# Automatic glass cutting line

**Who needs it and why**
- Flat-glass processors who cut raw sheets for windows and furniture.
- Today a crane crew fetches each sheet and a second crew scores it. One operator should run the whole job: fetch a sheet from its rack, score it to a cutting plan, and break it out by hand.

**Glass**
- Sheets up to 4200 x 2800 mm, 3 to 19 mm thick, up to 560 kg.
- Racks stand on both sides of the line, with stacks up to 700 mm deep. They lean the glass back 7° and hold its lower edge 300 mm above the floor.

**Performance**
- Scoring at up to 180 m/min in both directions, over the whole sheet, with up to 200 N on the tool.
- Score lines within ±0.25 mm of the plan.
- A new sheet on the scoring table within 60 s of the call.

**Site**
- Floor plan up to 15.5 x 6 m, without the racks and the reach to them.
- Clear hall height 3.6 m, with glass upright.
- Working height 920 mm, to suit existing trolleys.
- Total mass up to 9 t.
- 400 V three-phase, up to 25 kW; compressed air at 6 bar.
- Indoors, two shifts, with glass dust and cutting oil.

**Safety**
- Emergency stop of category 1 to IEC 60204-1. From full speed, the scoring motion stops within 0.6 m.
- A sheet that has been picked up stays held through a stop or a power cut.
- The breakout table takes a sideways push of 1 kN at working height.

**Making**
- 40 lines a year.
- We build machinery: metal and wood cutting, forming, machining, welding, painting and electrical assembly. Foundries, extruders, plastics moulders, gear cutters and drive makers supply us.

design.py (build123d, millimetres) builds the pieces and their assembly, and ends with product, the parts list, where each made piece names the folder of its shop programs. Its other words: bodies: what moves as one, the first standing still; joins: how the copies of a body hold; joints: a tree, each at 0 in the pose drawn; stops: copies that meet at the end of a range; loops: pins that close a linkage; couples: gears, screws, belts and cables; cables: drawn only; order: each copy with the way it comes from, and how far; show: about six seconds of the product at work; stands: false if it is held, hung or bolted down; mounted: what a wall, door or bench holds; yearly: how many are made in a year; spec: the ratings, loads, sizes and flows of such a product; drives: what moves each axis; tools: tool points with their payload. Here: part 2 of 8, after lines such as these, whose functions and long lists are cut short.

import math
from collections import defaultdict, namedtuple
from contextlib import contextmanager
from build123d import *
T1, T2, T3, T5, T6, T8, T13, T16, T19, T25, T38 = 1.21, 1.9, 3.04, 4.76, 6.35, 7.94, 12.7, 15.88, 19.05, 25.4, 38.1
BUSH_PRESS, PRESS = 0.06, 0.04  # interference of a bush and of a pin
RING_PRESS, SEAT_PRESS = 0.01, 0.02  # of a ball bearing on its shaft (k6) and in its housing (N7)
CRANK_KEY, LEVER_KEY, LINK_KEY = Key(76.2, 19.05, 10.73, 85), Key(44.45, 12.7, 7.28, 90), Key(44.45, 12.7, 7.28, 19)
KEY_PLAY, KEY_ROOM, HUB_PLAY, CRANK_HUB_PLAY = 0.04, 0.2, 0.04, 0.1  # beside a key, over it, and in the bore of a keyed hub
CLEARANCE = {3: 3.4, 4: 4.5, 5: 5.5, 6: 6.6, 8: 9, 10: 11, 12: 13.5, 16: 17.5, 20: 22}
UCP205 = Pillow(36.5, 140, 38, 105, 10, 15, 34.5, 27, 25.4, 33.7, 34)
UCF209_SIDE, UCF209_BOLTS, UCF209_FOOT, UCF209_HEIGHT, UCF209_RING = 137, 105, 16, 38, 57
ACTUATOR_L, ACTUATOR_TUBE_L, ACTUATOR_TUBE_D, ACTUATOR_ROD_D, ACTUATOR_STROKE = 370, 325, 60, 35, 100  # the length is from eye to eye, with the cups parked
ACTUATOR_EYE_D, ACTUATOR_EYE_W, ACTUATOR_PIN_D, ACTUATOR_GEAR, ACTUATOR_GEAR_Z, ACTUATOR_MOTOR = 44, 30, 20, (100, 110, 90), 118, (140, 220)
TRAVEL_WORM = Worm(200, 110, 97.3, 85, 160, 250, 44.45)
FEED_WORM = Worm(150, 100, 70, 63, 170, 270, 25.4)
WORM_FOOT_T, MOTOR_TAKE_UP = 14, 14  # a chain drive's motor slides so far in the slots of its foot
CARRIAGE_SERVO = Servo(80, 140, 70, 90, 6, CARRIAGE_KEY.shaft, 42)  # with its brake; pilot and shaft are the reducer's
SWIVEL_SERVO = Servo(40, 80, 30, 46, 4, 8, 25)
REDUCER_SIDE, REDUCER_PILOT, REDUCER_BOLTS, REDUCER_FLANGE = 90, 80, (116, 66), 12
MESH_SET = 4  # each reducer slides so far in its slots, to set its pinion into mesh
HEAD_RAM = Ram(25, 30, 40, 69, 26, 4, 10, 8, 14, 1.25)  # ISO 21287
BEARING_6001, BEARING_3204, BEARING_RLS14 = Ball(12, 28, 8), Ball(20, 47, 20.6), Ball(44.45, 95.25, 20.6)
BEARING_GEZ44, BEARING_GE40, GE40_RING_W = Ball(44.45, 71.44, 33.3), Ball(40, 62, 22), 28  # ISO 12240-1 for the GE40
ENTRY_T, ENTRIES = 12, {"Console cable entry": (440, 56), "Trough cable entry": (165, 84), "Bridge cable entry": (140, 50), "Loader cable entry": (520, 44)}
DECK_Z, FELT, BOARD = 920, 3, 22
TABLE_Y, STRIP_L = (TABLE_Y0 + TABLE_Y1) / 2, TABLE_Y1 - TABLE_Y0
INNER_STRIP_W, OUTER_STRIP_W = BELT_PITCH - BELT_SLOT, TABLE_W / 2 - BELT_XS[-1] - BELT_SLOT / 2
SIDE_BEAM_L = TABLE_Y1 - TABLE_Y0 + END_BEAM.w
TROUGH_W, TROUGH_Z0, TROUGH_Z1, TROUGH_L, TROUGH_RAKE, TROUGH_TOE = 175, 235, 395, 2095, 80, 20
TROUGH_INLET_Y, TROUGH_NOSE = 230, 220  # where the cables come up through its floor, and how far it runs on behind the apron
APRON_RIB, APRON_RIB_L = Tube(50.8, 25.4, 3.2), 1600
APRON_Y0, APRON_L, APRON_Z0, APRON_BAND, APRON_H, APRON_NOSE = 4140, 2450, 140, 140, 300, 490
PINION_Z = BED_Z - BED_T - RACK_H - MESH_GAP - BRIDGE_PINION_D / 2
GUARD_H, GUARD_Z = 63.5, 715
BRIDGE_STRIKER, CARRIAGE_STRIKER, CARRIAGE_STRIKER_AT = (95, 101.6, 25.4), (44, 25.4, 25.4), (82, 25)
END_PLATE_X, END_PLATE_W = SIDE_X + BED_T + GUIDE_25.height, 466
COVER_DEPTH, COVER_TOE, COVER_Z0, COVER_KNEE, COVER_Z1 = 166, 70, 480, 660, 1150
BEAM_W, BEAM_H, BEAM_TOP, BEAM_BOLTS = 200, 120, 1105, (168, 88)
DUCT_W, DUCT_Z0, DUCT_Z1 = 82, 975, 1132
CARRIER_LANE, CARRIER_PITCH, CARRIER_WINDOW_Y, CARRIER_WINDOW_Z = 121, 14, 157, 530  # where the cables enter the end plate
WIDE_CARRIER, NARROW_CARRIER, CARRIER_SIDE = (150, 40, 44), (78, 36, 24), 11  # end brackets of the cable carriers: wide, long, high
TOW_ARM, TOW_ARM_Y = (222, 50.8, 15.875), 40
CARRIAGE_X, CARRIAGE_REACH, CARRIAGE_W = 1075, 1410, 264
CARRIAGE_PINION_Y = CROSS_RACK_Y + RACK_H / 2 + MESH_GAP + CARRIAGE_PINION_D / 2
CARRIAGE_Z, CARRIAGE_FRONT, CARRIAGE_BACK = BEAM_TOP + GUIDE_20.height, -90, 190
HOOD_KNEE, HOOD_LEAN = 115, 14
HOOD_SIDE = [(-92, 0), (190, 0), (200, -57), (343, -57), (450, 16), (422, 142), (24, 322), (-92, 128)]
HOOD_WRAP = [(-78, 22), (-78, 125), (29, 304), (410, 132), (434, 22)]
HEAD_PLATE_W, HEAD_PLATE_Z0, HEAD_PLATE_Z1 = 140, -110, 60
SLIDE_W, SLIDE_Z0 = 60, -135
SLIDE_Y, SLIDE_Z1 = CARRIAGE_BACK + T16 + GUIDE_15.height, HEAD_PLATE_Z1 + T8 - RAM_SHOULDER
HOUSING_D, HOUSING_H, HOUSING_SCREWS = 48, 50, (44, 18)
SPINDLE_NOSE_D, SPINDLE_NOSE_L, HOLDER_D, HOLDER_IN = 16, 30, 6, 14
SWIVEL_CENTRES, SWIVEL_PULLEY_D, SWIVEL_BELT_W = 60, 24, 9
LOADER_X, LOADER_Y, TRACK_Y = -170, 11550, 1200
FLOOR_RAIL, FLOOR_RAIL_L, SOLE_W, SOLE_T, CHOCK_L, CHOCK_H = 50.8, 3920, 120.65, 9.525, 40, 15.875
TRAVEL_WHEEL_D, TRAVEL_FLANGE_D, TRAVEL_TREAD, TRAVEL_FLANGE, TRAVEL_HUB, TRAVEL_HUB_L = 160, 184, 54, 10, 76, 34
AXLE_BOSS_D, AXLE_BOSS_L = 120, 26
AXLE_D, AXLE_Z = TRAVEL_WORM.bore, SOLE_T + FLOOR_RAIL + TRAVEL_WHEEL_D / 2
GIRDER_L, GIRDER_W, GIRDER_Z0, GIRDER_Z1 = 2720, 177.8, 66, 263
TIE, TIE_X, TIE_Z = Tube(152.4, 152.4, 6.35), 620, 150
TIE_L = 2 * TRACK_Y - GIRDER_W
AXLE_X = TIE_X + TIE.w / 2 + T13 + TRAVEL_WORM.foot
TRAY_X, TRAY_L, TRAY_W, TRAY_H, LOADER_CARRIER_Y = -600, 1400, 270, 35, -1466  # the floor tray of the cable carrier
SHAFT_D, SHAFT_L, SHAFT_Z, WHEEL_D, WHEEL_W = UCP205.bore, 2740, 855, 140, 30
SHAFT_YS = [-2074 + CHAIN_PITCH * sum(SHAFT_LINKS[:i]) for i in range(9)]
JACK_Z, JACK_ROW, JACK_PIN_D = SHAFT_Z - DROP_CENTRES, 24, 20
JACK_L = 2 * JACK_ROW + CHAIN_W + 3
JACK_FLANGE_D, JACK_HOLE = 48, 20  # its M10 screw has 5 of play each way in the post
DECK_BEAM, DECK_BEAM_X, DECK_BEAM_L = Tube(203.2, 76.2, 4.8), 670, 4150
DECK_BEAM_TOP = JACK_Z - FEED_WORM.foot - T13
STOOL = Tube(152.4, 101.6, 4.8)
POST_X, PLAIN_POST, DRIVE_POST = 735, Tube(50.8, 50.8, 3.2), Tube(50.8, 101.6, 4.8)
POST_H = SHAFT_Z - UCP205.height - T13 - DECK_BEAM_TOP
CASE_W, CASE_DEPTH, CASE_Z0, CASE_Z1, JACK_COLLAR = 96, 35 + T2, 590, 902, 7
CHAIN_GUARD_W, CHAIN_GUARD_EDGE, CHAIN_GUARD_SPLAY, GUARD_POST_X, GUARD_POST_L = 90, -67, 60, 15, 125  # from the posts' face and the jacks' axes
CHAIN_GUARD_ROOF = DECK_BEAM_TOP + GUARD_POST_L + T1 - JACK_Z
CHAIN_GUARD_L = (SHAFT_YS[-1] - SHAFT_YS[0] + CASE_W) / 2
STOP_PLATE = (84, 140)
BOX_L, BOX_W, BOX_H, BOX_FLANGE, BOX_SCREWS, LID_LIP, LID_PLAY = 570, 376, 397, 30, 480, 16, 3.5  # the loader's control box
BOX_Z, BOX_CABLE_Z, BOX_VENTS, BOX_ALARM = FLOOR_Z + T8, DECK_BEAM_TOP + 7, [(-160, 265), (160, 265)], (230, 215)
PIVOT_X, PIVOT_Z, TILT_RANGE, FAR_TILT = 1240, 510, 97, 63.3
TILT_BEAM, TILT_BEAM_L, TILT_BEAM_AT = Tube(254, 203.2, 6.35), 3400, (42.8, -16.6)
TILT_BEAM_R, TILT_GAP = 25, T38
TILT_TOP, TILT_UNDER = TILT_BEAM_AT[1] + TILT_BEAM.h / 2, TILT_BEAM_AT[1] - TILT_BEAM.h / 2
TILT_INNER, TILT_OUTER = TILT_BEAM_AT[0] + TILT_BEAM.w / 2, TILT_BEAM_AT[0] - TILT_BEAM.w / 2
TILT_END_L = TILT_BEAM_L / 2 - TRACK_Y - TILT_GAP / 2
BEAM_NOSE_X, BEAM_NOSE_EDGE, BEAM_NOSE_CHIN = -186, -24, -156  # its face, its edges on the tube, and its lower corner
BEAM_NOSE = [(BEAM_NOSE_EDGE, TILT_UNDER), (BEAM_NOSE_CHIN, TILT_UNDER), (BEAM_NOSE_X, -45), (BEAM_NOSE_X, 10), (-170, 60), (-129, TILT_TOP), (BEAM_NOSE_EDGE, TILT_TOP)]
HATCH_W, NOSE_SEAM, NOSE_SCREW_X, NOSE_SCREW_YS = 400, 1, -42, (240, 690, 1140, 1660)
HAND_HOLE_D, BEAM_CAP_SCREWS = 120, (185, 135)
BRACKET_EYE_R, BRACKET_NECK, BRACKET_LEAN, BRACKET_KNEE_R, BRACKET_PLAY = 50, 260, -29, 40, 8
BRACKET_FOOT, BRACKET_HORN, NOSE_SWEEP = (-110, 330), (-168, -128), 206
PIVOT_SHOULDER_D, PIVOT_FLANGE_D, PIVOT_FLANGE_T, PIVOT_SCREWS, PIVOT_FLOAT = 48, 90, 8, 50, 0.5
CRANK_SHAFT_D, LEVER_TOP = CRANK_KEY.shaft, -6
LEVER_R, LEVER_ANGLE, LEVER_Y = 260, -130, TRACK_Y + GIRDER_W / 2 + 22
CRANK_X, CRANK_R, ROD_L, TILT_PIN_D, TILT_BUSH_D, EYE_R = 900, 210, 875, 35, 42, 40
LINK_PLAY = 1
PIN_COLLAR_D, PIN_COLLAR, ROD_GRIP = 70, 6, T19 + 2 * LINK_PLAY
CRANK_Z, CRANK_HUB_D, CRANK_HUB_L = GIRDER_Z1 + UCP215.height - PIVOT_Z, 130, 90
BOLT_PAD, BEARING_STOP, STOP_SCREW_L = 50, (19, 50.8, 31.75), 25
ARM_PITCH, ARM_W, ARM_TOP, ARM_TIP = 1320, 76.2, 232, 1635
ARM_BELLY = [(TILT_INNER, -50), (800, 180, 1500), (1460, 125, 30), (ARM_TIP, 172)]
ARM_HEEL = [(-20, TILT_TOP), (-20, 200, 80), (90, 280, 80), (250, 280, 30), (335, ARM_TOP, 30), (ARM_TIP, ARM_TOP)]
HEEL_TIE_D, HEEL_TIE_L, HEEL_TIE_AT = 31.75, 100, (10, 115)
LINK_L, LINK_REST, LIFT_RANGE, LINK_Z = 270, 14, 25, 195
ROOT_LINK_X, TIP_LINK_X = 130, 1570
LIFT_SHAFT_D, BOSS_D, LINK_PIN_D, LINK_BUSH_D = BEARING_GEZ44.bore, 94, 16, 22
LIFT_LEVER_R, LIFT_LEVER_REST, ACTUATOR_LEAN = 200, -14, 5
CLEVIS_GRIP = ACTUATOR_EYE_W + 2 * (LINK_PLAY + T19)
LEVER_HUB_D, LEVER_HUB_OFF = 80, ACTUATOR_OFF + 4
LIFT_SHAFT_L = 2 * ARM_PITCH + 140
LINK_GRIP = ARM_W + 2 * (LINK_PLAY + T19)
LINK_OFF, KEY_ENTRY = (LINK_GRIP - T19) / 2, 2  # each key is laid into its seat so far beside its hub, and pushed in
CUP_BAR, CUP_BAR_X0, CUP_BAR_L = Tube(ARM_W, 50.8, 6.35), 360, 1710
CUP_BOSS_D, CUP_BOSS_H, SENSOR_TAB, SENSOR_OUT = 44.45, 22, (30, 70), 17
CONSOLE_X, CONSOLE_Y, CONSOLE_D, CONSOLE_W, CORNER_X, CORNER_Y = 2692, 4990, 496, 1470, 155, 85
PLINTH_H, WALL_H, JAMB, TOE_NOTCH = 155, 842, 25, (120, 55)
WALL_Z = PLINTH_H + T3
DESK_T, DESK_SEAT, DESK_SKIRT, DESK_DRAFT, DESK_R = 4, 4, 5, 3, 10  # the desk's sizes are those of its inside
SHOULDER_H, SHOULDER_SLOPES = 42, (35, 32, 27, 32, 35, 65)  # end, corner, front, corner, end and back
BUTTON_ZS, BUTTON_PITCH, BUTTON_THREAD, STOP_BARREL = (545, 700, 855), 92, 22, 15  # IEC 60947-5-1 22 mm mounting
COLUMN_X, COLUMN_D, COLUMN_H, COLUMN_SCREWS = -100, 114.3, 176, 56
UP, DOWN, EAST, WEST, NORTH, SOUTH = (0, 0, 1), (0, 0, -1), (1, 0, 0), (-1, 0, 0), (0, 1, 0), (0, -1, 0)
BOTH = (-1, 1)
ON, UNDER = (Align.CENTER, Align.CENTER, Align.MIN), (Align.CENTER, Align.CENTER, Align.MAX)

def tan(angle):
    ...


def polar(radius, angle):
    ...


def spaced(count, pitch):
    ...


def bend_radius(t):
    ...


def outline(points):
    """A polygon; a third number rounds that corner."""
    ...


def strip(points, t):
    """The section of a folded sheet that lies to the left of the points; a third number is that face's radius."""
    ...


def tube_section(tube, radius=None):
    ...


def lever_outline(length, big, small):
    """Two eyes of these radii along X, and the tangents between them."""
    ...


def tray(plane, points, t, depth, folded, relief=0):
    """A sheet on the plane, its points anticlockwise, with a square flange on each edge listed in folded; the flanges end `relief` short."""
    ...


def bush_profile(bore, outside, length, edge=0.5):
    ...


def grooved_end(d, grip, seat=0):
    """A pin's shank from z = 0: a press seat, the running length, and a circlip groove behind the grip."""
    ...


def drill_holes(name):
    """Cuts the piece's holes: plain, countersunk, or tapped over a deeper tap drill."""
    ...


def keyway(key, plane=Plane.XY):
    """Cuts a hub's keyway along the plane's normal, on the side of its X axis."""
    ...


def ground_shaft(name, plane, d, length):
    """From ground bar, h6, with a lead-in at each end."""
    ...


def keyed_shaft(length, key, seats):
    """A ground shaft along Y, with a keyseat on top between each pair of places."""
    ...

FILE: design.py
def make_outer_deck_board():
    # Sawn from a long board, in one length.
    with BuildPart() as part:
        Box(OUTER_STRIP_W, STRIP_L, BOARD, align=ON)
        drill_holes("Outer deck board")
    return part.part


def make_outer_deck_felt():
    with BuildPart() as part:
        with BuildSketch():
            Rectangle(OUTER_STRIP_W, STRIP_L)
        extrude(amount=FELT)
    return part.part


def make_rack_guard():
    # Hangs in front of the rack.
    with BuildPart() as part:
        with BuildSketch(Plane.XZ):
            Rectangle(3, GUARD_H)
        extrude(amount=SIDE_BEAM_L / 2, both=True)
        drill_holes("Rack guard")
    return part.part


def chain_trough(length):
    """The bridge's cable carrier lies in it; it runs from y = 0 to its raked end."""
    height = TROUGH_Z1 - TROUGH_Z0
    extrude(Plane.XZ * strip([(0, height), (0, 0), (TROUGH_W, 0), (TROUGH_W, height)], T3), amount=-length)
    rake = outline([(length, height), (length - TROUGH_RAKE, TROUGH_TOE), (length - TROUGH_RAKE, 0), (length, 0)])
    extrude(Plane.YZ * rake, amount=TROUGH_W, mode=Mode.SUBTRACT)


def make_front_chain_trough():
    with BuildPart() as part:
        chain_trough(TROUGH_L + TROUGH_NOSE)
        mirror(about=Plane.XZ, mode=Mode.REPLACE)
        drill_holes("Front chain trough")
    return part.part


def make_rear_chain_trough():
    with BuildPart() as part:
        chain_trough(TROUGH_L)
        with BuildSketch():
            with Locations((TROUGH_W / 2, TROUGH_INLET_Y)):
                RectangleRounded(TROUGH_W - 45, 70, 10)
        extrude(amount=T3, mode=Mode.SUBTRACT)
        drill_holes("Rear chain trough")
    return part.part


TROUGH_SLOPE = Vector(0, TROUGH_RAKE, TROUGH_Z1 - TROUGH_Z0 - TROUGH_TOE)


def make_trough_end():
    # Closes the raked end of the rear trough.
    with BuildPart() as part:
        with BuildSketch():
            Rectangle(TROUGH_W, TROUGH_SLOPE.length)
        extrude(amount=T3)
    return part.part


def make_apron():
    # The white fairing before the trough, with stiffening lips below and round its nose.
    with BuildPart() as part:
        face = [(0, 0), (APRON_L, 0), (APRON_L - 60, APRON_BAND), (APRON_NOSE, APRON_BAND), (APRON_NOSE - 80, APRON_H), (-90, APRON_H), (0, APRON_BAND)]
        tray(Plane.YZ, face, T3, 30, (0, 5, 6), 7)
        mirror(about=Plane.YZ, mode=Mode.REPLACE)
        drill_holes("Apron")
    return part.part


def make_apron_rib():
    # Stiffens the apron's free nose against a kick.
    with BuildPart() as part:
        extrude(Plane.XZ * tube_section(APRON_RIB), amount=APRON_RIB_L / 2, both=True)
    return part.part


# ---------------------------------------------------------------- Bridge, carriage and scoring head


BEAM_GROOVES = [(-BEAM_W / 2 + deep, z + rise) for z in (20, -20) for deep, rise in ((0, 4), (3, 4), (3, -4), (0, -4))]
BEAM_OUTLINE = [(-BEAM_W / 2, -BEAM_H / 2), (BEAM_W / 2, -BEAM_H / 2), (BEAM_W / 2, BEAM_H / 2), (-BEAM_W / 2, BEAM_H / 2), *BEAM_GROOVES]
BEAM_CELLS = [[(side * y, z) for y, z in ((3, -52), (70, -52), (70, -30), (91, -30), (91, 30), (72, 30), (72, 47), (3, 47))] for side in BOTH]


def make_bridge_beam():
    # A two-cell extrusion with grooved front and solid corners for the end bolts.
    with BuildPart() as part:
        extrude(Plane.YZ * outline(BEAM_OUTLINE), amount=END_PLATE_X - T2, both=True)
        for cell in BEAM_CELLS:
            extrude(Plane.YZ * outline(cell), amount=END_PLATE_X - T2, both=True, mode=Mode.SUBTRACT)
        drill_holes("Bridge beam")
    return part.part


def make_beam_shim():
    # Its gauge is picked at assembly to suit the span of the rails, so that the beam does not strain the guide blocks.
    with BuildPart() as part:
        with BuildSketch():
            RectangleRounded(BEAM_W, BEAM_H, 2)
            RectangleRounded(BEAM_W - 64, BEAM_H - 40, 10, mode=Mode.SUBTRACT)
        extrude(amount=-T2)
        drill_holes("Beam shim")
    return part.part


def flat_bar(name, size):
    """A length of bar along X."""
    with BuildPart() as part:
        with BuildSketch(Plane.YZ):
            Rectangle(*size[1:])
        extrude(amount=size[0] / 2, both=True)
        drill_holes(name)
    return part.part


def make_bridge_striker():
    # On an end plate; it meets the shock absorbers.
    return flat_bar("Bridge striker", BRIDGE_STRIKER)


def make_carriage_striker():
    # Under the carriage plate; it meets a shock absorber.
    return flat_bar("Carriage striker", CARRIAGE_STRIKER)


def make_bridge_tow_arm():
    # Draws the cable carrier along its trough.
    return flat_bar("Bridge tow arm", TOW_ARM)


def make_end_plate():
    # Joins the beam to two guide blocks; the reducer's pilot slides in its slot.
    with BuildPart() as part:
        with BuildSketch(Plane.YZ):
            with Locations((0, COVER_Z0 + T2 + 3 - PINION_Z)):
                Rectangle(END_PLATE_W, COVER_Z1 - COVER_Z0 - 2 * (T2 + 3), align=(Align.CENTER, Align.MIN))
            SlotCenterToCenter(MESH_SET, REDUCER_PILOT + 0.4, rotation=90, mode=Mode.SUBTRACT)
            with Locations(*[(side * (BEAM_W + DUCT_W) / 2, DUCT_Z0 + 14 - PINION_Z) for side in BOTH], (0, BEAM_TOP - BEAM_H / 2 - PINION_Z)):
                SlotOverall(64, 44, mode=Mode.SUBTRACT)  # cable ways
            with Locations((CARRIER_WINDOW_Y, CARRIER_WINDOW_Z - PINION_Z)):
                SlotOverall(114, 36, mode=Mode.SUBTRACT)
        extrude(amount=T16)
        drill_holes("End plate")
    return part.part


COVER_SECTION = [(0, 0), (COVER_TOE, 0), (COVER_DEPTH, COVER_KNEE - COVER_Z0), (COVER_DEPTH, COVER_Z1 - COVER_Z0), (0, COVER_Z1 - COVER_Z0)]


def make_cover_shell():
    with BuildPart() as part:
        extrude(Plane.XZ * strip(COVER_SECTION[1:], T2), amount=END_PLATE_W / 2, both=True)
    return part.part


def make_cover_side():
    with BuildPart() as part:
        rounded = [(*p, bend_radius(T2) + T2) for p in COVER_SECTION]
        extrude(Plane.XZ * outline(rounded), amount=T2 / 2, both=True)
        drill_holes("Cover side")
    return part.part


def make_cable_duct():
    # Roofs and carries the carriage's cable carrier behind the beam.
    with BuildPart() as part:
        height = DUCT_Z1 - DUCT_Z0
        extrude(Plane.YZ * strip([(DUCT_W, height), (0, height), (0, 0), (DUCT_W, 0)], T2), amount=(END_PLATE_X - 1) / 2, both=True)
        drill_holes("Cable duct")
    return part.part


def make_carriage_plate():
    with BuildPart() as part:
        with BuildSketch():
            with Locations((0, CARRIAGE_FRONT)):
                Rectangle(CARRIAGE_W, CARRIAGE_BACK - CARRIAGE_FRONT, align=(Align.CENTER, Align.MIN))
            with Locations((0, CARRIAGE_PINION_Y)):
                SlotCenterToCenter(MESH_SET, CARRIAGE_SERVO.pilot + 0.4, rotation=90, mode=Mode.SUBTRACT)
        extrude(amount=T16)
        drill_holes("Carriage plate")
    return part.part


def hood_cheek():
    """A cheek on the -X side: upright to the knee, then leaning in."""
    top = max(z for _, z in HOOD_SIDE) + 20
    section = strip([((top - HOOD_KNEE) * tan(HOOD_LEAN) - T1, top), (-T1, HOOD_KNEE), (-T1, -top)], T1)
    extrude(Plane.XZ * section, amount=500, both=True)
    extrude(Plane.YZ * outline([(*p, 6) for p in HOOD_SIDE]), amount=100, both=True, mode=Mode.INTERSECT)


def make_left_hood_cheek():
    with BuildPart() as part:
        hood_cheek()
        drill_holes("Left hood cheek")
    return part.part


def make_right_hood_cheek():
    with BuildPart() as part:
        hood_cheek()
        mirror(about=Plane.YZ, mode=Mode.REPLACE)
        drill_holes("Right hood cheek")
    return part.part


def make_hood_wrap():
    # Front, brow, roof and back of the hood, between the cheeks.
    with BuildPart() as part:
        half, top = CARRIAGE_W / 2, 340
        narrow = half - (top - HOOD_KNEE) * tan(HOOD_LEAN)
        extrude(Plane.YZ * strip(HOOD_WRAP, T1), amount=half, both=True)
        room = outline([(-half, 0), (half, 0), (half, HOOD_KNEE), (narrow, top), (-narrow, top), (-half, HOOD_KNEE)])
        extrude(Plane.XZ * room, amount=500, both=True, mode=Mode.INTERSECT)
    return part.part


def make_head_plate():
    with BuildPart() as part:
        with BuildSketch(Plane.XZ):
            with Locations((0, HEAD_PLATE_Z0)):
                Rectangle(HEAD_PLATE_W, HEAD_PLATE_Z1 - HEAD_PLATE_Z0, align=(Align.CENTER, Align.MIN))
        extrude(amount=-T16)
        drill_holes("Head plate")
    return part.part


def make_carrier_spacer():
    # Between the head plate and the towed end of the carriage's cable carrier.
    with BuildPart() as part:
        with BuildSketch():
            RectangleRounded(*NARROW_CARRIER[1:], 2)
        extrude(amount=T8)
        drill_holes("Carrier spacer")
    return part.part


def make_cylinder_shelf():
    # Carries the scoring cylinder and the oil cup.
    with BuildPart() as part:
        with BuildSketch():
            RectangleRounded(HEAD_PLATE_W, 84, 4, align=(Align.CENTER, Align.MIN))
            with Locations((0, SLIDE_Y + T16 / 2 - CARRIAGE_BACK)):
                Circle(HEAD_RAM.rod / 2 + 2, mode=Mode.SUBTRACT)
        extrude(amount=T8)
        drill_holes("Cylinder shelf")
    return part.part


def make_head_slide():
    with BuildPart() as part:
        with BuildSketch(Plane.XZ):
            Rectangle(SLIDE_W, SLIDE_Z1 - SLIDE_Z0, align=(Align.CENTER, Align.MIN))
        extrude(amount=-T16)
        drill_holes("Head slide")
    return part.part


HOUSING_LIP, HOUSING_LIP_D = 4, 24


def make_spindle_housing():
    # Two 6001 bearings and their spacer lie on a lip at the bottom of one bore.
    with BuildPart() as part:
        Box(SLIDE_W, HOUSING_D, HOUSING_H, align=ON)
        with Locations((0, 0, HOUSING_H)):
            CounterBoreHole(HOUSING_LIP_D / 2, BEARING_6001.outside / 2, HOUSING_H - HOUSING_LIP)
        drill_holes("Spindle housing")
    return part.part


BEARING_SPACER_PROFILE = bush_profile(HOUSING_LIP_D, BEARING_6001.outside - 0.1, HOUSING_H - HOUSING_LIP - 2 * BEARING_6001.width, 0.3)


def make_bearing_spacer():
    with BuildPart() as part:
        revolve(Plane.XZ * outline(BEARING_SPACER_PROFILE), Axis.Z)
    return part.part


def make_swivel_motor_plate():
    # Holds the upper bearing down and carries the swivel servo and the edge sensor.
    with BuildPart() as part:
        with BuildSketch():
            with Locations((0, -HOUSING_D / 2)):
                RectangleRounded(SLIDE_W, 140, 4, align=(Align.CENTER, Align.MIN))
            Circle(HOUSING_LIP_D / 2, mode=Mode.SUBTRACT)
            with Locations((0, SWIVEL_CENTRES)):
                Circle(SWIVEL_SERVO.pilot / 2 + 0.25, mode=Mode.SUBTRACT)
        extrude(amount=T6)
        drill_holes("Swivel motor plate")
    return part.part


SPINDLE_PROFILE = [(0, -SPINDLE_NOSE_L), (SPINDLE_NOSE_D / 2 - 1, -SPINDLE_NOSE_L), (SPINDLE_NOSE_D / 2, 1 - SPINDLE_NOSE_L), (SPINDLE_NOSE_D / 2, HOUSING_LIP),
                   ((BEARING_6001.bore + RING_PRESS) / 2, HOUSING_LIP), ((BEARING_6001.bore + RING_PRESS) / 2, HOUSING_H + 24),
                   (BEARING_6001.bore / 2 - 1, HOUSING_H + 25), (0, HOUSING_H + 25)]


def make_spindle():
    # The wheel holder goes into its nose from below.
    with BuildPart() as part:
        revolve(Plane.XZ * outline(SPINDLE_PROFILE), Axis.Z)
        drill_holes("Spindle")
    return part.part


# ---------------------------------------------------------------- Loader chassis and wheel deck


def make_rail_sole():
    with BuildPart() as part:
        with BuildSketch(Plane.YZ):
            Rectangle(SOLE_W, SOLE_T)
        extrude(amount=FLOOR_RAIL_L / 2, both=True)
        drill_holes("Rail sole")
    return part.part


def make_floor_rail():
    with BuildPart() as part:
        with BuildSketch(Plane.YZ):
            Rectangle(FLOOR_RAIL, FLOOR_RAIL)
        extrude(amount=FLOOR_RAIL_L / 2, both=True)
    return part.part


def make_wheel_chock():
    with BuildPart() as part:
        with BuildSketch(Plane.YZ):
            Rectangle(FLOOR_RAIL, CHOCK_H)
        extrude(amount=CHOCK_L / 2, both=True)
    return part.part


def make_carrier_tray():
    # Lies beside a rail; the loader's cable carrier rolls in it.
    with BuildPart() as part:
        extrude(Plane.YZ * strip([(-TRAY_W, TRAY_H), (-TRAY_W, 0), (0, 0)], T3), amount=TRAY_L / 2, both=True)
    return part.part


def make_carrier_seat():
    # Takes the screws of the carrier's fixed end.
    with BuildPart() as part:
        with BuildSketch():
            RectangleRounded(NARROW_CARRIER[0] + 20, NARROW_CARRIER[1] + 20, 4)
        extrude(amount=T8)
        drill_holes("Carrier seat")
    return part.part


def make_loader_tow_arm():
    return flat_bar("Loader tow arm", TOW_ARM)


def make_inner_girder_web():
    with BuildPart() as part:
        with BuildSketch(Plane.XZ):
            Rectangle(GIRDER_L, GIRDER_Z1 - T19 - GIRDER_Z0, align=(Align.CENTER, Align.MIN))
            with Locations(*[(side * AXLE_X, AXLE_Z - GIRDER_Z0) for side in BOTH]):
                Circle(AXLE_D / 2 + 3, mode=Mode.SUBTRACT)
        extrude(amount=T13 / 2, both=True)
        drill_holes("Inner girder web")
    return part.part


def make_outer_girder_web():
    with BuildPart() as part:
        with BuildSketch(Plane.XZ):
            Rectangle(GIRDER_L, GIRDER_Z1 - T19 - GIRDER_Z0, align=(Align.CENTER, Align.MIN))
            with Locations(*[(side * AXLE_X, AXLE_Z - GIRDER_Z0) for side in BOTH]):
                Circle(AXLE_BOSS_D / 2 + 0.05, mode=Mode.SUBTRACT)
        extrude(amount=T13 / 2, both=True)
    return part.part


AXLE_SEAT_R = (BEARING_RLS14.outside - SEAT_PRESS) / 2


AXLE_BOSS_PROFILE = [(AXLE_SEAT_R - 4, -AXLE_BOSS_L), (AXLE_BOSS_D / 2 - 1, -AXLE_BOSS_L), (AXLE_BOSS_D / 2, 1 - AXLE_BOSS_L), (AXLE_BOSS_D / 2, -1), (AXLE_BOSS_D / 2 - 1, 0),
                     (AXLE_SEAT_R + 1, 0), (AXLE_SEAT_R, -1), (AXLE_SEAT_R, -BEARING_RLS14.width), (AXLE_SEAT_R - 4, -BEARING_RLS14.width)]


def make_axle_boss():
    # Flush in the outer web; with its bearing, each travel wheel is carried on both sides.
    with BuildPart() as part:
        revolve(Plane.XZ * outline(AXLE_BOSS_PROFILE), Axis.Z)
    return part.part


def make_girder_top():
    with BuildPart() as part:
        with BuildSketch():
            Rectangle(GIRDER_L, GIRDER_W)
        extrude(amount=T19)
        drill_holes("Girder top")
    return part.part


def make_bolt_pad():
    # Takes a crank bearing's bolt under the girder's top.
    with BuildPart() as part:
        with BuildSketch():
            RectangleRounded(BOLT_PAD, BOLT_PAD, 5)
        extrude(amount=T25)
        drill_holes("Bolt pad")
    return part.part


def make_bearing_stop():
    # Its screw sets a crank bearing and takes the rod's thrust.
    with BuildPart() as part:
        with BuildSketch(Plane.YZ):
            Rectangle(BEARING_STOP[1], BEARING_STOP[2])
        extrude(amount=BEARING_STOP[0] / 2, both=True)
        drill_holes("Bearing stop")
    return part.part


GIRDER_END_H = GIRDER_Z1 - T19 - (SOLE_T + FLOOR_RAIL + CHOCK_H + 5)


def make_girder_end():
    # Ends above the wheel chocks.
    with BuildPart() as part:
        with BuildSketch():
            Rectangle(GIRDER_END_H, GIRDER_W - 2 * T13)
        extrude(amount=T6)
    return part.part


def make_chassis_tie():
    with BuildPart() as part:
        extrude(Plane.XZ * tube_section(TIE), amount=TIE_L / 2, both=True)
    return part.part


def make_machinery_floor():
    with BuildPart() as part:
        with BuildSketch():
            Rectangle(2 * TIE_X - TIE.w, TIE_L)
        extrude(amount=T19)
        drill_holes("Machinery floor")
    return part.part


def make_gearmotor_pad():
    with BuildPart() as part:
        with BuildSketch():
            Rectangle(TRAVEL_WORM.length, TRAVEL_WORM.width + 60)
        extrude(amount=T13)
        drill_holes("Gearmotor pad")
    return part.part


def make_feed_motor_pad():
    with BuildPart() as part:
        with BuildSketch():
            Rectangle(240, FEED_WORM.length)
        extrude(amount=T13)
        drill_holes("Feed motor pad")
    return part.part


def make_stool():
    with BuildPart() as part:
        extrude(tube_section(STOOL), amount=(DECK_BEAM_TOP - DECK_BEAM.h - GIRDER_Z1) / 2, both=True)
    return part.part


def make_deck_beam():
    with BuildPart() as part:
        extrude(Plane.XZ * tube_section(DECK_BEAM), amount=DECK_BEAM_L / 2, both=True)
        drill_holes("Deck beam")
    return part.part


def make_plain_post():
    with BuildPart() as part:
        extrude(tube_section(PLAIN_POST), amount=POST_H / 2, both=True)
    return part.part


def make_drive_post():
    with BuildPart() as part:
        extrude(tube_section(DRIVE_POST), amount=POST_H / 2, both=True)
        drill_holes("Drive post")
    return part.part


def make_post_cap():
    with BuildPart() as part:
        with BuildSketch():
            RectangleRounded(PLAIN_POST.w, UCP205.length, 4)
        extrude(amount=T13)
        drill_holes("Post cap")
    return part.part


JACK_PIN_PROFILE = [(0, -JACK_COLLAR), (JACK_FLANGE_D / 2 - 1, -JACK_COLLAR), (JACK_FLANGE_D / 2, 1 - JACK_COLLAR), (JACK_FLANGE_D / 2, 0), *grooved_end(JACK_PIN_D, JACK_L + 0.5)]


def make_jack_pin():
    # A jack sprocket runs on it. It is shifted on its post until the drop chain is tight, and clamped; its two level chains pull against each other.
    with BuildPart() as part:
        revolve(Plane.XZ * outline(JACK_PIN_PROFILE), Axis.Z)
        drill_holes("Jack pin")
    return part.part


def clamp_washer(screw):
    with BuildPart() as part:
        with BuildSketch():
            Circle(JACK_FLANGE_D / 2)
            Circle(CLEARANCE[screw] / 2, mode=Mode.SUBTRACT)
        extrude(amount=T6)
    return part.part


def make_jack_washer():
    return clamp_washer(10)


def chain_guard(name, start):
    """An upturned channel over the level chains, from this Y on; each drive post closes a notch, through which its drop chain rises."""
    front, roof = CHAIN_GUARD_W + T1, CHAIN_GUARD_ROOF
    section = strip([(front, CHAIN_GUARD_EDGE), (front, roof), (1, roof), (-CHAIN_GUARD_SPLAY, CHAIN_GUARD_EDGE)], T1)
    extrude(Plane.XZ.offset(-start) * section, amount=1 - CHAIN_GUARD_L)
    with BuildSketch() as notches:
        with Locations(*[(JACK_COLLAR + JACK_ROW, y) for y in SHAFT_YS if 0 < y - start < CHAIN_GUARD_L]):
            RectangleRounded(2 * CHAIN_GUARD_SPLAY, DRIVE_POST.h + 4, 4, align=(Align.MAX, Align.CENTER))
    extrude(notches.sketch, amount=2 * roof, both=True, mode=Mode.SUBTRACT)
    drill_holes(name)


def make_front_chain_guard():
    with BuildPart() as part:
        chain_guard("Front chain guard", (SHAFT_YS[0] + SHAFT_YS[-1]) / 2 - CHAIN_GUARD_L)
        with Locations((CHAIN_GUARD_W, SHAFT_YS[0], SHAFT_D / 2 + 5)):
            Box(4 * T1, SHAFT_D + MOTOR_TAKE_UP + 6, 100, align=UNDER, mode=Mode.SUBTRACT)  # clears the gearmotor's shaft
    return part.part


def make_rear_chain_guard():
    with BuildPart() as part:
        chain_guard("Rear chain guard", (SHAFT_YS[0] + SHAFT_YS[-1]) / 2)
    return part.part


def make_stop_plate():
    # Carries an emergency stop station.
    with BuildPart() as part:
        with BuildSketch():
            RectangleRounded(*STOP_PLATE, 4)
        extrude(amount=T6)
        drill_holes("Stop plate")
    return part.part


def make_loader_gear_plate():
    # The floor of the control box, which carries its units; left bare, to be earthed and to lead off the inverters' heat.
    with BuildPart() as part:
        with BuildSketch():
            RectangleRounded(BOX_L, BOX_W + 2 * BOX_FLANGE, 5)
        extrude(amount=-T8)
        drill_holes("Loader gear plate")
    return part.part


def box_wall():
    """A long wall of the control box, on its -Y side; its foot is folded out and its top in."""
    y, top = T3 - BOX_W / 2, BOX_H - T3
    extrude(Plane.YZ * strip([(y - BOX_FLANGE, 0), (y, 0), (y, top), (y + BOX_FLANGE, top)], T3), amount=BOX_L / 2 - T3, both=True)


def make_box_cable_wall():
    with BuildPart() as part:
        box_wall()
        with BuildSketch(Plane.XZ):
            with Locations((0, BOX_CABLE_Z - BOX_Z)):
                SlotOverall(ENTRIES["Loader cable entry"][0] - 26, 24)
            with Locations(BOX_ALARM):
                Circle(BUTTON_THREAD / 2 + 0.25)
        extrude(amount=BOX_W, mode=Mode.SUBTRACT)
        drill_holes("Box cable wall")
    return part.part


def make_box_fan_wall():
    with BuildPart() as part:
        box_wall()
        with BuildSketch(Plane.XZ):
            with Locations(*BOX_VENTS):
                RectangleRounded(VENT_HOLE, VENT_HOLE, 2)
        extrude(amount=BOX_W, mode=Mode.SUBTRACT)
        drill_holes("Box fan wall")
    return part.part


def make_box_end():
    with BuildPart() as part:
        with BuildSketch(Plane.YZ):
            Rectangle(BOX_W, BOX_H, align=(Align.CENTER, Align.MIN))
        extrude(amount=-T3)
    return part.part


def make_box_lid():
    with BuildPart() as part:
        x, y = (side / 2 + LID_PLAY + T2 for side in (BOX_L, BOX_W))
        tray(Plane.XY, [(-x, -y), (x, -y), (x, y), (-x, y)], T2, LID_LIP, (0, 1, 2, 3))
        drill_holes("Box lid")
    return part.part


def make_chain_case():
    # Covers a drop chain.
    with BuildPart() as part:
        half, height = CASE_W / 2, CASE_Z1 - CASE_Z0
        tray(Plane.YZ, [(-half, 0), (half, 0), (half, height), (-half, height)], T2, CASE_DEPTH, (1, 2, 3))
        with BuildSketch(Plane.YZ):
            with Locations((0, SHAFT_Z - CASE_Z0)):
                Circle(SHAFT_D / 2 + 3)
        extrude(amount=T2, mode=Mode.SUBTRACT)
        drill_holes("Chain case")
    return part.part


def make_wheel_shaft():
    return ground_shaft("Wheel shaft", Plane.YZ, SHAFT_D, SHAFT_L)


def make_travel_axle():
    return ground_shaft("Travel axle", Plane.XZ, AXLE_D, 2 * TRACK_Y + GIRDER_W)


TREAD_END, WHEEL_FACE = TRAVEL_TREAD / 2, TRAVEL_TREAD / 2 + TRAVEL_FLANGE


TRAVEL_WHEEL_PROFILE = [(AXLE_D / 2 + 0.02, -WHEEL_FACE), (TRAVEL_FLANGE_D / 2 - 1, -WHEEL_FACE), (TRAVEL_FLANGE_D / 2, 1 - WHEEL_FACE), (TRAVEL_FLANGE_D / 2, -TREAD_END - 2),
                        (TRAVEL_WHEEL_D / 2, -TREAD_END), (TRAVEL_WHEEL_D / 2, TREAD_END - 2), (TRAVEL_WHEEL_D / 2 - 2, TREAD_END), (TRAVEL_HUB / 2, TREAD_END),
                        (TRAVEL_HUB / 2, TREAD_END + TRAVEL_HUB_L), (AXLE_D / 2 + 1, TREAD_END + TRAVEL_HUB_L), (AXLE_D / 2 + 0.02, TREAD_END + TRAVEL_HUB_L - 1)]


def make_travel_wheel():
    # One flange, which runs inside the rail.
    with BuildPart() as part:
        revolve(Plane.XZ * outline(TRAVEL_WHEEL_PROFILE), Axis.Z)
        drill_holes("Travel wheel")
    return part.part


# ---------------------------------------------------------------- Loader: tilting beams, arms and their drives


def make_tilt_bracket():
    # Leans out into the beam from behind, so that the beam's nose swings round it; the horn closes the gap under the nose.
    with BuildPart() as part:
        sole, (toe, heel), (x, z) = GIRDER_Z1 - PIVOT_Z, BRACKET_FOOT, polar(BRACKET_NECK, BRACKET_LEAN)
        with BuildSketch(Plane.XZ) as side:
            add(outline([(toe, sole), (heel, sole), (x + 30, z), BRACKET_HORN]))
            Circle(NOSE_SWEEP, mode=Mode.SUBTRACT)
            add(lever_outline(BRACKET_NECK, BRACKET_EYE_R, BRACKET_KNEE_R), rotation=BRACKET_LEAN)
            for corner, radius in ((polar(NOSE_SWEEP, BRACKET_LEAN), 6), ((x + BRACKET_KNEE_R, z - 15), 20)):
                fillet(side.vertices().sort_by_distance((*corner, 0))[0], radius)
            Circle((BEARING_GE40.outside - SEAT_PRESS) / 2, mode=Mode.SUBTRACT)
        extrude(amount=T25 / 2, both=True)
        drill_holes("Tilt bracket")
    return part.part

def make_middle_tilt_beam():
    with BuildPart() as part:
        extrude(Plane.XZ * tube_section(TILT_BEAM, TILT_BEAM_R), amount=(2 * TRACK_Y - TILT_GAP) / 2, both=True)
        drill_holes("Middle tilt beam")
    return part.part


def make_end_tilt_beam():
    with BuildPart() as part:
        extrude(Plane.XZ * tube_section(TILT_BEAM, TILT_BEAM_R), amount=TILT_END_L / 2, both=True)
        drill_holes("End tilt beam")
    return part.part


def beam_plate(name, t, hole):
    """A plate across the inside of the tube, with a hole on the tilt axis; its corners vent the beam."""
    with BuildPart() as part:
        with BuildSketch(Plane.XZ):
            with Locations(TILT_BEAM_AT):
                RectangleRounded(TILT_BEAM.w - 2 * TILT_BEAM.wall, TILT_BEAM.h - 2 * TILT_BEAM.wall, TILT_BEAM_R + 3)
            Circle(hole / 2, mode=Mode.SUBTRACT)
        extrude(amount=t / 2, both=True)
        drill_holes(name)
    return part.part


def make_beam_rib():
    # In each end of the beam; the pivot pin goes in through it.
    return beam_plate("Beam rib", T13, HAND_HOLE_D)


def make_inner_fork_plate():
    # Two plates and their saddle are welded to a fork, which is bored in line before it is welded into the beam.
    return beam_plate("Inner fork plate", T19, BEARING_GE40.bore)


def make_outer_fork_plate():
    return beam_plate("Outer fork plate", T19, PIVOT_SHOULDER_D)


def make_fork_saddle():
    # Carries the beam over its bracket, flush with the tubes; the notch clears the bracket through the whole tilt.
    with BuildPart() as part:
        with BuildSketch(Plane.XZ):
            with Locations(TILT_BEAM_AT):
                RectangleRounded(TILT_BEAM.w, TILT_BEAM.h, TILT_BEAM_R)
            radius, half = BRACKET_EYE_R + BRACKET_PLAY, TILT_RANGE / 2
            apex = -radius / math.sin(math.radians(half))
            notch = outline([(apex, 0, radius), *[(TILT_BEAM.w, side * (TILT_BEAM.w - apex) * tan(half)) for side in BOTH]])
            add(notch, rotation=BRACKET_LEAN - half, mode=Mode.SUBTRACT)
        extrude(amount=TILT_GAP / 2, both=True)
    return part.part


PIVOT_PIN_R, PIVOT_SHOULDER_R = (BEARING_GE40.bore - HUB_PLAY) / 2, (PIVOT_SHOULDER_D - HUB_PLAY) / 2
PIVOT_SHOULDER_L, PIVOT_PIN_L = T19 + (TILT_GAP - GE40_RING_W) / 2 - PIVOT_FLOAT, 2 * T19 + TILT_GAP + 2
PIVOT_PIN_PROFILE = [(0, -PIVOT_FLANGE_T), (PIVOT_FLANGE_D / 2 - 1, -PIVOT_FLANGE_T), (PIVOT_FLANGE_D / 2, 1 - PIVOT_FLANGE_T), (PIVOT_FLANGE_D / 2, 0), (PIVOT_SHOULDER_R, 0),
                     (PIVOT_SHOULDER_R, PIVOT_SHOULDER_L - 1), (PIVOT_SHOULDER_R - 1, PIVOT_SHOULDER_L), (PIVOT_PIN_R, PIVOT_SHOULDER_L),
                     (PIVOT_PIN_R, PIVOT_PIN_L - 2), (PIVOT_PIN_R - 2, PIVOT_PIN_L), (0, PIVOT_PIN_L)]


def make_pivot_pin():
    # Through a fork and its bearing; the shoulders of a beam's two pins locate it.
    with BuildPart() as part:
        revolve(Plane.XZ * outline(PIVOT_PIN_PROFILE), Axis.Z)
        drill_holes("Pivot pin")
    return part.part


def make_beam_cap():
    # Shuts the end of tube and nose.
    with BuildPart() as part:
        side = [(TILT_INNER, TILT_UNDER, TILT_BEAM_R), *[(*p, 5) for p in BEAM_NOSE[1:-1]], (TILT_INNER, TILT_TOP, TILT_BEAM_R)]
        extrude(Plane.XZ * outline(side), amount=T3 / 2, both=True)
        drill_holes("Beam cap")
    return part.part


def beam_nose():
    """The beam's outer face, from the hatch to the +Y end; the lever stands out through it, and the bracket enters from below."""
    start = HATCH_W / 2 + NOSE_SEAM
    extrude(Plane.XZ.offset(-start) * strip(BEAM_NOSE, T2), amount=TILT_BEAM_L / 2 + T3 - start, dir=NORTH)
    with BuildSketch(Plane.XY.offset(LEVER_TOP + NOSE_SEAM)) as slots:
        for x, y, width in ((BEAM_NOSE_X - 2 * T2, LEVER_Y + T25 / 2, T25 + 2 * NOSE_SEAM), (BEAM_NOSE_CHIN + 11, TRACK_Y, TILT_GAP)):
            with Locations((x, y)):
                Rectangle(-x, width, align=(Align.MIN, Align.CENTER))
    extrude(slots.sketch, amount=-TILT_BEAM.h, mode=Mode.SUBTRACT)


def make_left_beam_nose():
    with BuildPart() as part:
        beam_nose()
        drill_holes("Left beam nose")
    return part.part


def make_right_beam_nose():
    with BuildPart() as part:
        beam_nose()
        mirror(about=Plane.XZ, mode=Mode.REPLACE)
        drill_holes("Right beam nose")
    return part.part


def make_beam_hatch():
    # The middle of the nose, over the hole through which the beam is waxed inside.
    with BuildPart() as part:
        extrude(Plane.XZ * strip(BEAM_NOSE, T2), amount=HATCH_W / 2, both=True)
        drill_holes("Beam hatch")
    return part.part


def make_tilt_lever():
    # Wraps the lower outer corner of the tube.
    with BuildPart() as part:
        x, z = polar(LEVER_R, LEVER_ANGLE)
        side = [(TILT_OUTER, LEVER_TOP), (BEAM_NOSE_X - 12, LEVER_TOP, 8), (x - EYE_R, z - 1.5 * EYE_R, EYE_R), (TILT_INNER - 40, TILT_UNDER - 14), (TILT_INNER - 40, TILT_UNDER), (TILT_OUTER, TILT_UNDER, 10)]
        extrude(Plane.XZ * outline(side), amount=T25 / 2, both=True)
        with Locations((x, 0, z)):
            Cylinder(TILT_PIN_D / 2, T25, rotation=(90, 0, 0), mode=Mode.SUBTRACT)
        drill_holes("Tilt lever")
    return part.part


def make_crank():
    with BuildPart() as part:
        with BuildSketch(Plane.XZ):
            add(lever_outline(CRANK_R, CRANK_HUB_D / 2 + 26, EYE_R + 4))
            Circle((CRANK_HUB_D + 0.1) / 2, mode=Mode.SUBTRACT)
            with Locations((CRANK_R, 0)):
                Circle(TILT_PIN_D / 2, mode=Mode.SUBTRACT)
        extrude(amount=T25 / 2, both=True)
        drill_holes("Crank")
    return part.part


CRANK_HUB_PROFILE = bush_profile(CRANK_SHAFT_D + CRANK_HUB_PLAY, CRANK_HUB_D, CRANK_HUB_L, 1)


def make_crank_hub():
    with BuildPart() as part:
        revolve(Plane.XZ * outline(CRANK_HUB_PROFILE), Axis.Z)
        keyway(CRANK_KEY)
        drill_holes("Crank hub")
    return part.part


CRANK_SHAFT_END = LEVER_Y + T25
CRANK_KEYSEATS = [sorted((side * (CRANK_SHAFT_END - CRANK_KEY.length), side * CRANK_SHAFT_END)) for side in BOTH]


def make_crank_shaft():
    # At the gearmotor's 8000 N m, the flanks of its two keys bear 130 MPa.
    return keyed_shaft(2 * CRANK_SHAFT_END, CRANK_KEY, CRANK_KEYSEATS)


def make_tilt_rod():
    with BuildPart() as part:
        with BuildSketch(Plane.XZ):
            add(lever_outline(ROD_L, EYE_R, EYE_R))
            Circle(TILT_BUSH_D / 2, mode=Mode.SUBTRACT)
            with Locations((ROD_L, 0)):
                Circle(TILT_BUSH_D / 2, mode=Mode.SUBTRACT)
        extrude(amount=T19 / 2, both=True)
    return part.part


ROD_BUSH_PROFILE = bush_profile(TILT_PIN_D, TILT_BUSH_D + BUSH_PRESS, T19 + 2 * LINK_PLAY - 0.4)


def make_rod_bush():
    with BuildPart() as part:
        revolve(Plane.XZ * outline(ROD_BUSH_PROFILE), Axis.Z)
    return part.part


TILT_SEAT_R, TILT_SEAT_END = (TILT_PIN_D + PRESS) / 2, 1 - PIN_COLLAR - T25
TILT_PIN_PROFILE = [(0, TILT_SEAT_END), (TILT_SEAT_R - 1, TILT_SEAT_END), (TILT_SEAT_R, TILT_SEAT_END + 1), (TILT_SEAT_R, -PIN_COLLAR),
                    (PIN_COLLAR_D / 2, -PIN_COLLAR), (PIN_COLLAR_D / 2, 0), *grooved_end(TILT_PIN_D, ROD_GRIP)]


def make_tilt_pin():
    # An M16 bolt draws its collar onto the lever or crank with 80 kN; the joint stays shut to 870 N m, and the rod's peak gives 560.
    with BuildPart() as part:
        revolve(Plane.XZ * outline(TILT_PIN_PROFILE), Axis.Z)
        drill_holes("Tilt pin")
    return part.part


def make_pin_washer():
    # Hard plate: it bridges the seat of the pin under the preload of the bolt.
    return clamp_washer(16)


def make_arm_cheek():
    # The side of a box arm, notched over the beam.
    with BuildPart() as part:
        extrude(Plane.XZ * outline([(TILT_INNER, TILT_TOP, 10), *ARM_BELLY, *ARM_HEEL[::-1]]), amount=T6 / 2, both=True)
        with Locations((ROOT_LINK_X, 0, LINK_Z)):
            Cylinder(BOSS_D / 2 + 0.05, T6, rotation=(90, 0, 0), mode=Mode.SUBTRACT)
        with Locations((HEEL_TIE_AT[0], 0, HEEL_TIE_AT[1])):
            Cylinder(HEEL_TIE_D / 2 + 0.1, T6, rotation=(90, 0, 0), mode=Mode.SUBTRACT)
        drill_holes("Arm cheek")
    return part.part


def make_arm_back():
    # Runs over the heel and on under the cup bar.
    with BuildPart() as part:
        extrude(Plane.XZ * strip(ARM_HEEL[::-1], T5), amount=ARM_W / 2 - T6, both=True)
    return part.part


def make_heel_tie():
    # Ties an arm's cheeks together at the heel.
    with BuildPart() as part:
        with BuildSketch(Plane.XZ):
            Circle(HEEL_TIE_D / 2)
        extrude(amount=HEEL_TIE_L / 2, both=True)
    return part.part


def make_arm_belly():
    # Rolled to the arch of the arm.
    with BuildPart() as part:
        (x0, z0), (x1, z1) = ARM_BELLY[0], ARM_BELLY[1][:2]
        start = (x0 + 2, z0 + 2 * (z1 - z0) / (x1 - x0))  # root gap for the weld
        extrude(Plane.XZ * strip([start, *ARM_BELLY[1:]], T5), amount=ARM_W / 2 - T6, both=True)
    return part.part


LIFT_SEAT_R = (BEARING_GEZ44.outside - SEAT_PRESS) / 2
ARM_BOSS_PROFILE = [(LIFT_SEAT_R - 3, -ARM_W / 2), *bush_profile(2 * LIFT_SEAT_R, BOSS_D, ARM_W, 1)[1:-1],
                    (LIFT_SEAT_R, -BEARING_GEZ44.width / 2), (LIFT_SEAT_R - 3, -BEARING_GEZ44.width / 2)]


def make_arm_boss():
    # Seats a spherical bearing, which lines itself up with the lift shaft however the arm has drawn in welding.
    with BuildPart() as part:
        revolve(Plane.XZ * outline(ARM_BOSS_PROFILE), Axis.Z)
    return part.part


LINK_BUSH_PROFILE = bush_profile(LINK_PIN_D, LINK_BUSH_D + BUSH_PRESS, ARM_W + 2 * LINK_PLAY - 0.4)


def make_link_bush():
    with BuildPart() as part:
        revolve(Plane.XZ * outline(LINK_BUSH_PROFILE), Axis.Z)
    return part.part


LIFT_HUBS = [(y + side * LINK_OFF, side, LINK_KEY) for y in spaced(3, ARM_PITCH) for side in BOTH] + [(LEVER_HUB_OFF, 1, LEVER_KEY)]
LIFT_KEYSEATS = [sorted((y - side * key.length / 2, y + side * (1.5 * key.length + KEY_ENTRY))) for y, side, key in LIFT_HUBS]


def make_lift_shaft():
    # Each keyseat runs on beside its hub, by the length of its key.
    return keyed_shaft(LIFT_SHAFT_L, LINK_KEY, LIFT_KEYSEATS)


def make_root_link():
    # Keyed to the lift shaft.
    with BuildPart() as part:
        with BuildSketch(Plane.XZ):
            add(lever_outline(LINK_L, 42, 24))
            Circle((LIFT_SHAFT_D + HUB_PLAY) / 2, mode=Mode.SUBTRACT)
        extrude(amount=T19 / 2, both=True)
        keyway(LINK_KEY, Plane.ZX)
        drill_holes("Root link")
    return part.part


def make_tip_link():
    with BuildPart() as part:
        with BuildSketch(Plane.XZ):
            add(lever_outline(LINK_L, 24, 24))
        extrude(amount=T19 / 2, both=True)
        drill_holes("Tip link")
    return part.part


def make_lift_lever():
    # Two, on one hub, are the fork on which the actuator pushes.
    with BuildPart() as part:
        with BuildSketch(Plane.XZ):
            add(lever_outline(LIFT_LEVER_R, LEVER_HUB_D / 2 + 20, 30))
            Circle((LEVER_HUB_D + 0.2) / 2, mode=Mode.SUBTRACT)
        extrude(amount=T19 / 2, both=True)
        drill_holes("Lift lever")
    return part.part


LEVER_HUB_PROFILE = bush_profile(LIFT_SHAFT_D + HUB_PLAY, LEVER_HUB_D, LEVER_KEY.length, 1)


def make_lever_hub():
    with BuildPart() as part:
        revolve(Plane.XZ * outline(LEVER_HUB_PROFILE), Axis.Z)
        keyway(LEVER_KEY)
        drill_holes("Lever hub")
    return part.part


LIFT_EYE = Vector(ROOT_LINK_X, LINK_Z) + Vector(*polar(LIFT_LEVER_R, LIFT_LEVER_REST))
ACTUATOR_FOOT = LIFT_EYE - Vector(*polar(ACTUATOR_L, 90 - ACTUATOR_LEAN))


def make_actuator_lug():
    # Two, round the lower inner corner of the tube, are the fork in which the actuator stands.
    with BuildPart() as part:
        x, z, heel, shoulder = ACTUATOR_FOOT.X, ACTUATOR_FOOT.Y, BEAM_NOSE_EDGE + 14, TILT_UNDER + TILT_BEAM_R + 8
        side = [(heel, TILT_UNDER), (heel, TILT_UNDER - 15), (x, z - 42, 30), (x + 42, z - 5, 25), (TILT_INNER + 50, TILT_UNDER - 35, 40),
                (TILT_INNER + 10, shoulder), (TILT_INNER, shoulder), (TILT_INNER, TILT_UNDER, TILT_BEAM_R - 1)]
        extrude(Plane.XZ * outline(side), amount=T19 / 2, both=True)
        drill_holes("Actuator lug")
    return part.part


ACTUATOR_PIN_PROFILE = [(0, -4), (12, -4), (13, -3), (13, 0), *grooved_end(ACTUATOR_PIN_D, CLEVIS_GRIP, T19)]


def make_actuator_pin():
    with BuildPart() as part:
        revolve(Plane.XZ * outline(ACTUATOR_PIN_PROFILE), Axis.Z)
    return part.part


def make_lift_pedestal():
    # Stands on the tilting beam; its flange bearing takes the actuator's thrust off the lift shaft, and locates that.
    with BuildPart() as part:
        half = UCF209_SIDE / 2 + 5
        side = [(BEAM_NOSE_EDGE + 4, TILT_TOP), (TILT_INNER - TILT_BEAM_R, TILT_TOP), (ROOT_LINK_X + half, LINK_Z - half, 20),
                (ROOT_LINK_X + half, LINK_Z + half, 24), (10, LINK_Z + half, 60), (0, TILT_TOP + 25, 20), (BEAM_NOSE_EDGE + 4, TILT_TOP + 12)]
        with BuildSketch(Plane.XZ):
            add(outline(side))
            with Locations((ROOT_LINK_X, LINK_Z)):
                Circle(LIFT_SHAFT_D / 2 + 3, mode=Mode.SUBTRACT)
        extrude(amount=T13 / 2, both=True)
        drill_holes("Lift pedestal")
    return part.part


LINK_PIN_PROFILE = [(0, -5), (10, -5), (11, -4), (11, 0), *grooved_end(LINK_PIN_D, LINK_GRIP, T19)]


def make_link_pin():
    with BuildPart() as part:
        revolve(Plane.XZ * outline(LINK_PIN_PROFILE), Axis.Z)
        drill_holes("Link pin")
    return part.part


def make_cup_bar():
    # Shut at both ends, it is the vacuum manifold of its four cups; bushes and threads go in with sealant.
    with BuildPart() as part:
        extrude(Plane.YZ * tube_section(CUP_BAR), amount=CUP_BAR_L / 2, both=True)
        drill_holes("Cup bar")
    return part.part


def make_cup_boss():
    # Takes a cup's hollow stem over an air hole in the bar.
    with BuildPart() as part:
        with BuildSketch():
            Circle(CUP_BOSS_D / 2)
        extrude(amount=CUP_BOSS_H / 2, both=True)
        drill_holes("Cup boss")
    return part.part


def make_sensor_tab():
    # Overhangs its tube; a glass sensor is screwed in from behind, and looks out at the glass.
    with BuildPart() as part:
        with BuildSketch():
            with Locations((0, SENSOR_TAB[0] / 2)):
                RectangleRounded(*SENSOR_TAB, 5, align=(Align.CENTER, Align.MAX))
        extrude(amount=T6)
        drill_holes("Sensor tab")
    return part.part


def make_bar_cap():
    with BuildPart() as part:
        with BuildSketch():
            RectangleRounded(CUP_BAR.h, CUP_BAR.w, 2 * CUP_BAR.wall)
        extrude(amount=T3)
    return part.part


# ---------------------------------------------------------------- Console


FRONT, FLANK = CONSOLE_D / 2, CONSOLE_W / 2
CONSOLE_PLAN = [(-FRONT, -FLANK), (FRONT - CORNER_X, -FLANK), (FRONT, CORNER_Y - FLANK), (FRONT, FLANK - CORNER_Y), (FRONT - CORNER_X, FLANK), (-FRONT, FLANK)]
WALL_PLAN = [*CONSOLE_PLAN[:3], (FRONT, CORNER_Y - FLANK + JAMB)]
CORNER_FACE = Plane((FRONT - CORNER_X / 2, CORNER_Y / 2 - FLANK, 0), x_dir=(CORNER_X, CORNER_Y, 0), z_dir=(CORNER_Y, -CORNER_X, 0))
GLAND_AT, GLAND_THREAD, GROMMET_X, GROMMET_D = (5, 600), 32, -15, 30
ISOLATOR_AT, ISOLATOR, ISOLATOR_PORTS, ISOLATOR_SCREWS = (30, 630), (100, 140, 85), 50, (70, 110)  # on the right wall
VENT_X, VENT_ZS, VENT_SIDE, VENT_HOLE, VENT_SCREWS = -115, (320, 850), 214, 177, (196, 196)  # fan below, outlet above
AIR_UNIT_AT, AIR_UNIT, AIR_UNIT_SCREWS = (233, 640), (190, 170, 80), (110, 110)  # outside, on the back
DESK_WELL_D, COLUMN_HOLE_D = 50, COLUMN_D + 2  # the first lies under each stop button
TRUNK_Y, TRUNK_W = 200, 410  # where the cables leave the plinth
FLOOR_DUCT_W, FLOOR_DUCT_H, FLOOR_DUCT_RAMP, FLOOR_DUCT_FOOT, FLOOR_DUCT_L = 290, 20, 45, 32, 1200
DUCT_CLEAT_L, DUCT_CLEAT_W, DUCT_CLEAT_H, DUCT_CLEAT_Y, DUCT_CLEAT_SCREWS = 125, 60, 50, TRUNK_Y + 260, (30, 32)  # screws: apart, high


def make_plinth():
    with BuildPart() as part:
        extrude(strip(CONSOLE_PLAN, T3), amount=PLINTH_H)
        with Locations(*[(FRONT, side * (FLANK - CORNER_Y - 20 - TOE_NOTCH[0] / 2), 0) for side in BOTH]):
            Box(4 * T3, *TOE_NOTCH, align=ON, mode=Mode.SUBTRACT)
    return part.part


def make_plinth_back():
    # The cables leave through its notch.
    with BuildPart() as part:
        with BuildSketch(Plane.YZ):
            Rectangle(CONSOLE_W - 2 * T3, PLINTH_H, align=(Align.CENTER, Align.MIN))
            with Locations((TRUNK_Y, 0)):
                Rectangle(TRUNK_W, 45, align=(Align.CENTER, Align.MIN), mode=Mode.SUBTRACT)
        extrude(amount=T3)
        drill_holes("Plinth back")
    return part.part


def make_floor_duct():
    # A tread plate with ramped sides, over the cables in the aisle; its top ends parallel to the console's back.
    with BuildPart() as part:
        half, foot = FLOOR_DUCT_W / 2, FLOOR_DUCT_W / 2 + FLOOR_DUCT_RAMP
        side = [(half, FLOOR_DUCT_H), (foot, 0), (foot + FLOOR_DUCT_FOOT, 0)]
        way, flat = AISLE[1] - AISLE[0], half - 2 * T3
        skew = flat * way.Y / -way.X
        extrude(Plane.YZ.offset(-skew) * strip([(-y, z) for y, z in side[::-1]] + side, T3), amount=FLOOR_DUCT_L + skew, dir=EAST)
        mitre = outline([(-skew, flat), (-skew, -FLOOR_DUCT_W), (skew, -FLOOR_DUCT_W), (skew, -flat)])
        extrude(mitre, amount=FLOOR_DUCT_H + T3, dir=UP, mode=Mode.SUBTRACT)
    return part.part


def make_duct_cleat():
    # Ties the floor duct to the console's plinth, so that no foot shifts it onto the cables.
    with BuildPart() as part:
        extrude(Plane.XZ * strip([(0, DUCT_CLEAT_H), (0, 0), (DUCT_CLEAT_L, 0)], T3), amount=DUCT_CLEAT_W / 2, both=True)
        drill_holes("Duct cleat")
    return part.part


def make_console_floor():
    with BuildPart() as part:
        with BuildSketch():
            add(outline(CONSOLE_PLAN))
            with Locations((-105, 90)):
                RectangleRounded(220, 860, 20, mode=Mode.SUBTRACT)  # cable way
            with Locations(GLAND_AT):
                Circle(GLAND_THREAD / 2 + 0.25, mode=Mode.SUBTRACT)
        extrude(amount=T3)
        drill_holes("Console floor")
    return part.part


FRONT_SLOPE = Pos(FRONT - DESK_SEAT, 0, 0) * Rot(0, SHOULDER_SLOPES[2], 0)
DESK_BUTTONS = [FRONT_SLOPE * Pos(-50, y, DESK_T) for y in spaced(2, 1060)]
DESK_SCREWS = [(45 - FRONT, y) for y in spaced(2, 1240)]


def make_console_roof():
    with BuildPart() as part:
        with BuildSketch():
            add(outline(CONSOLE_PLAN))
            with Locations((COLUMN_X, 0)):
                Circle(25, mode=Mode.SUBTRACT)  # cable way
            with Locations(*[tuple(point(seat, z=-2 * STOP_BARREL)[:2]) for seat in DESK_BUTTONS]):
                Circle(DESK_WELL_D / 2, mode=Mode.SUBTRACT)
        extrude(amount=T3)
        drill_holes("Console roof")
    return part.part


def make_left_console_wall():
    # Six controls sit in its corner face.
    with BuildPart() as part:
        extrude(strip(WALL_PLAN, T2), amount=WALL_H)
        with BuildSketch(CORNER_FACE):
            with Locations(*[(u, z - WALL_Z) for u in spaced(2, BUTTON_PITCH) for z in BUTTON_ZS]):
                Circle(BUTTON_THREAD / 2 + 0.25)
        extrude(amount=2 * T2, both=True, mode=Mode.SUBTRACT)
    return part.part
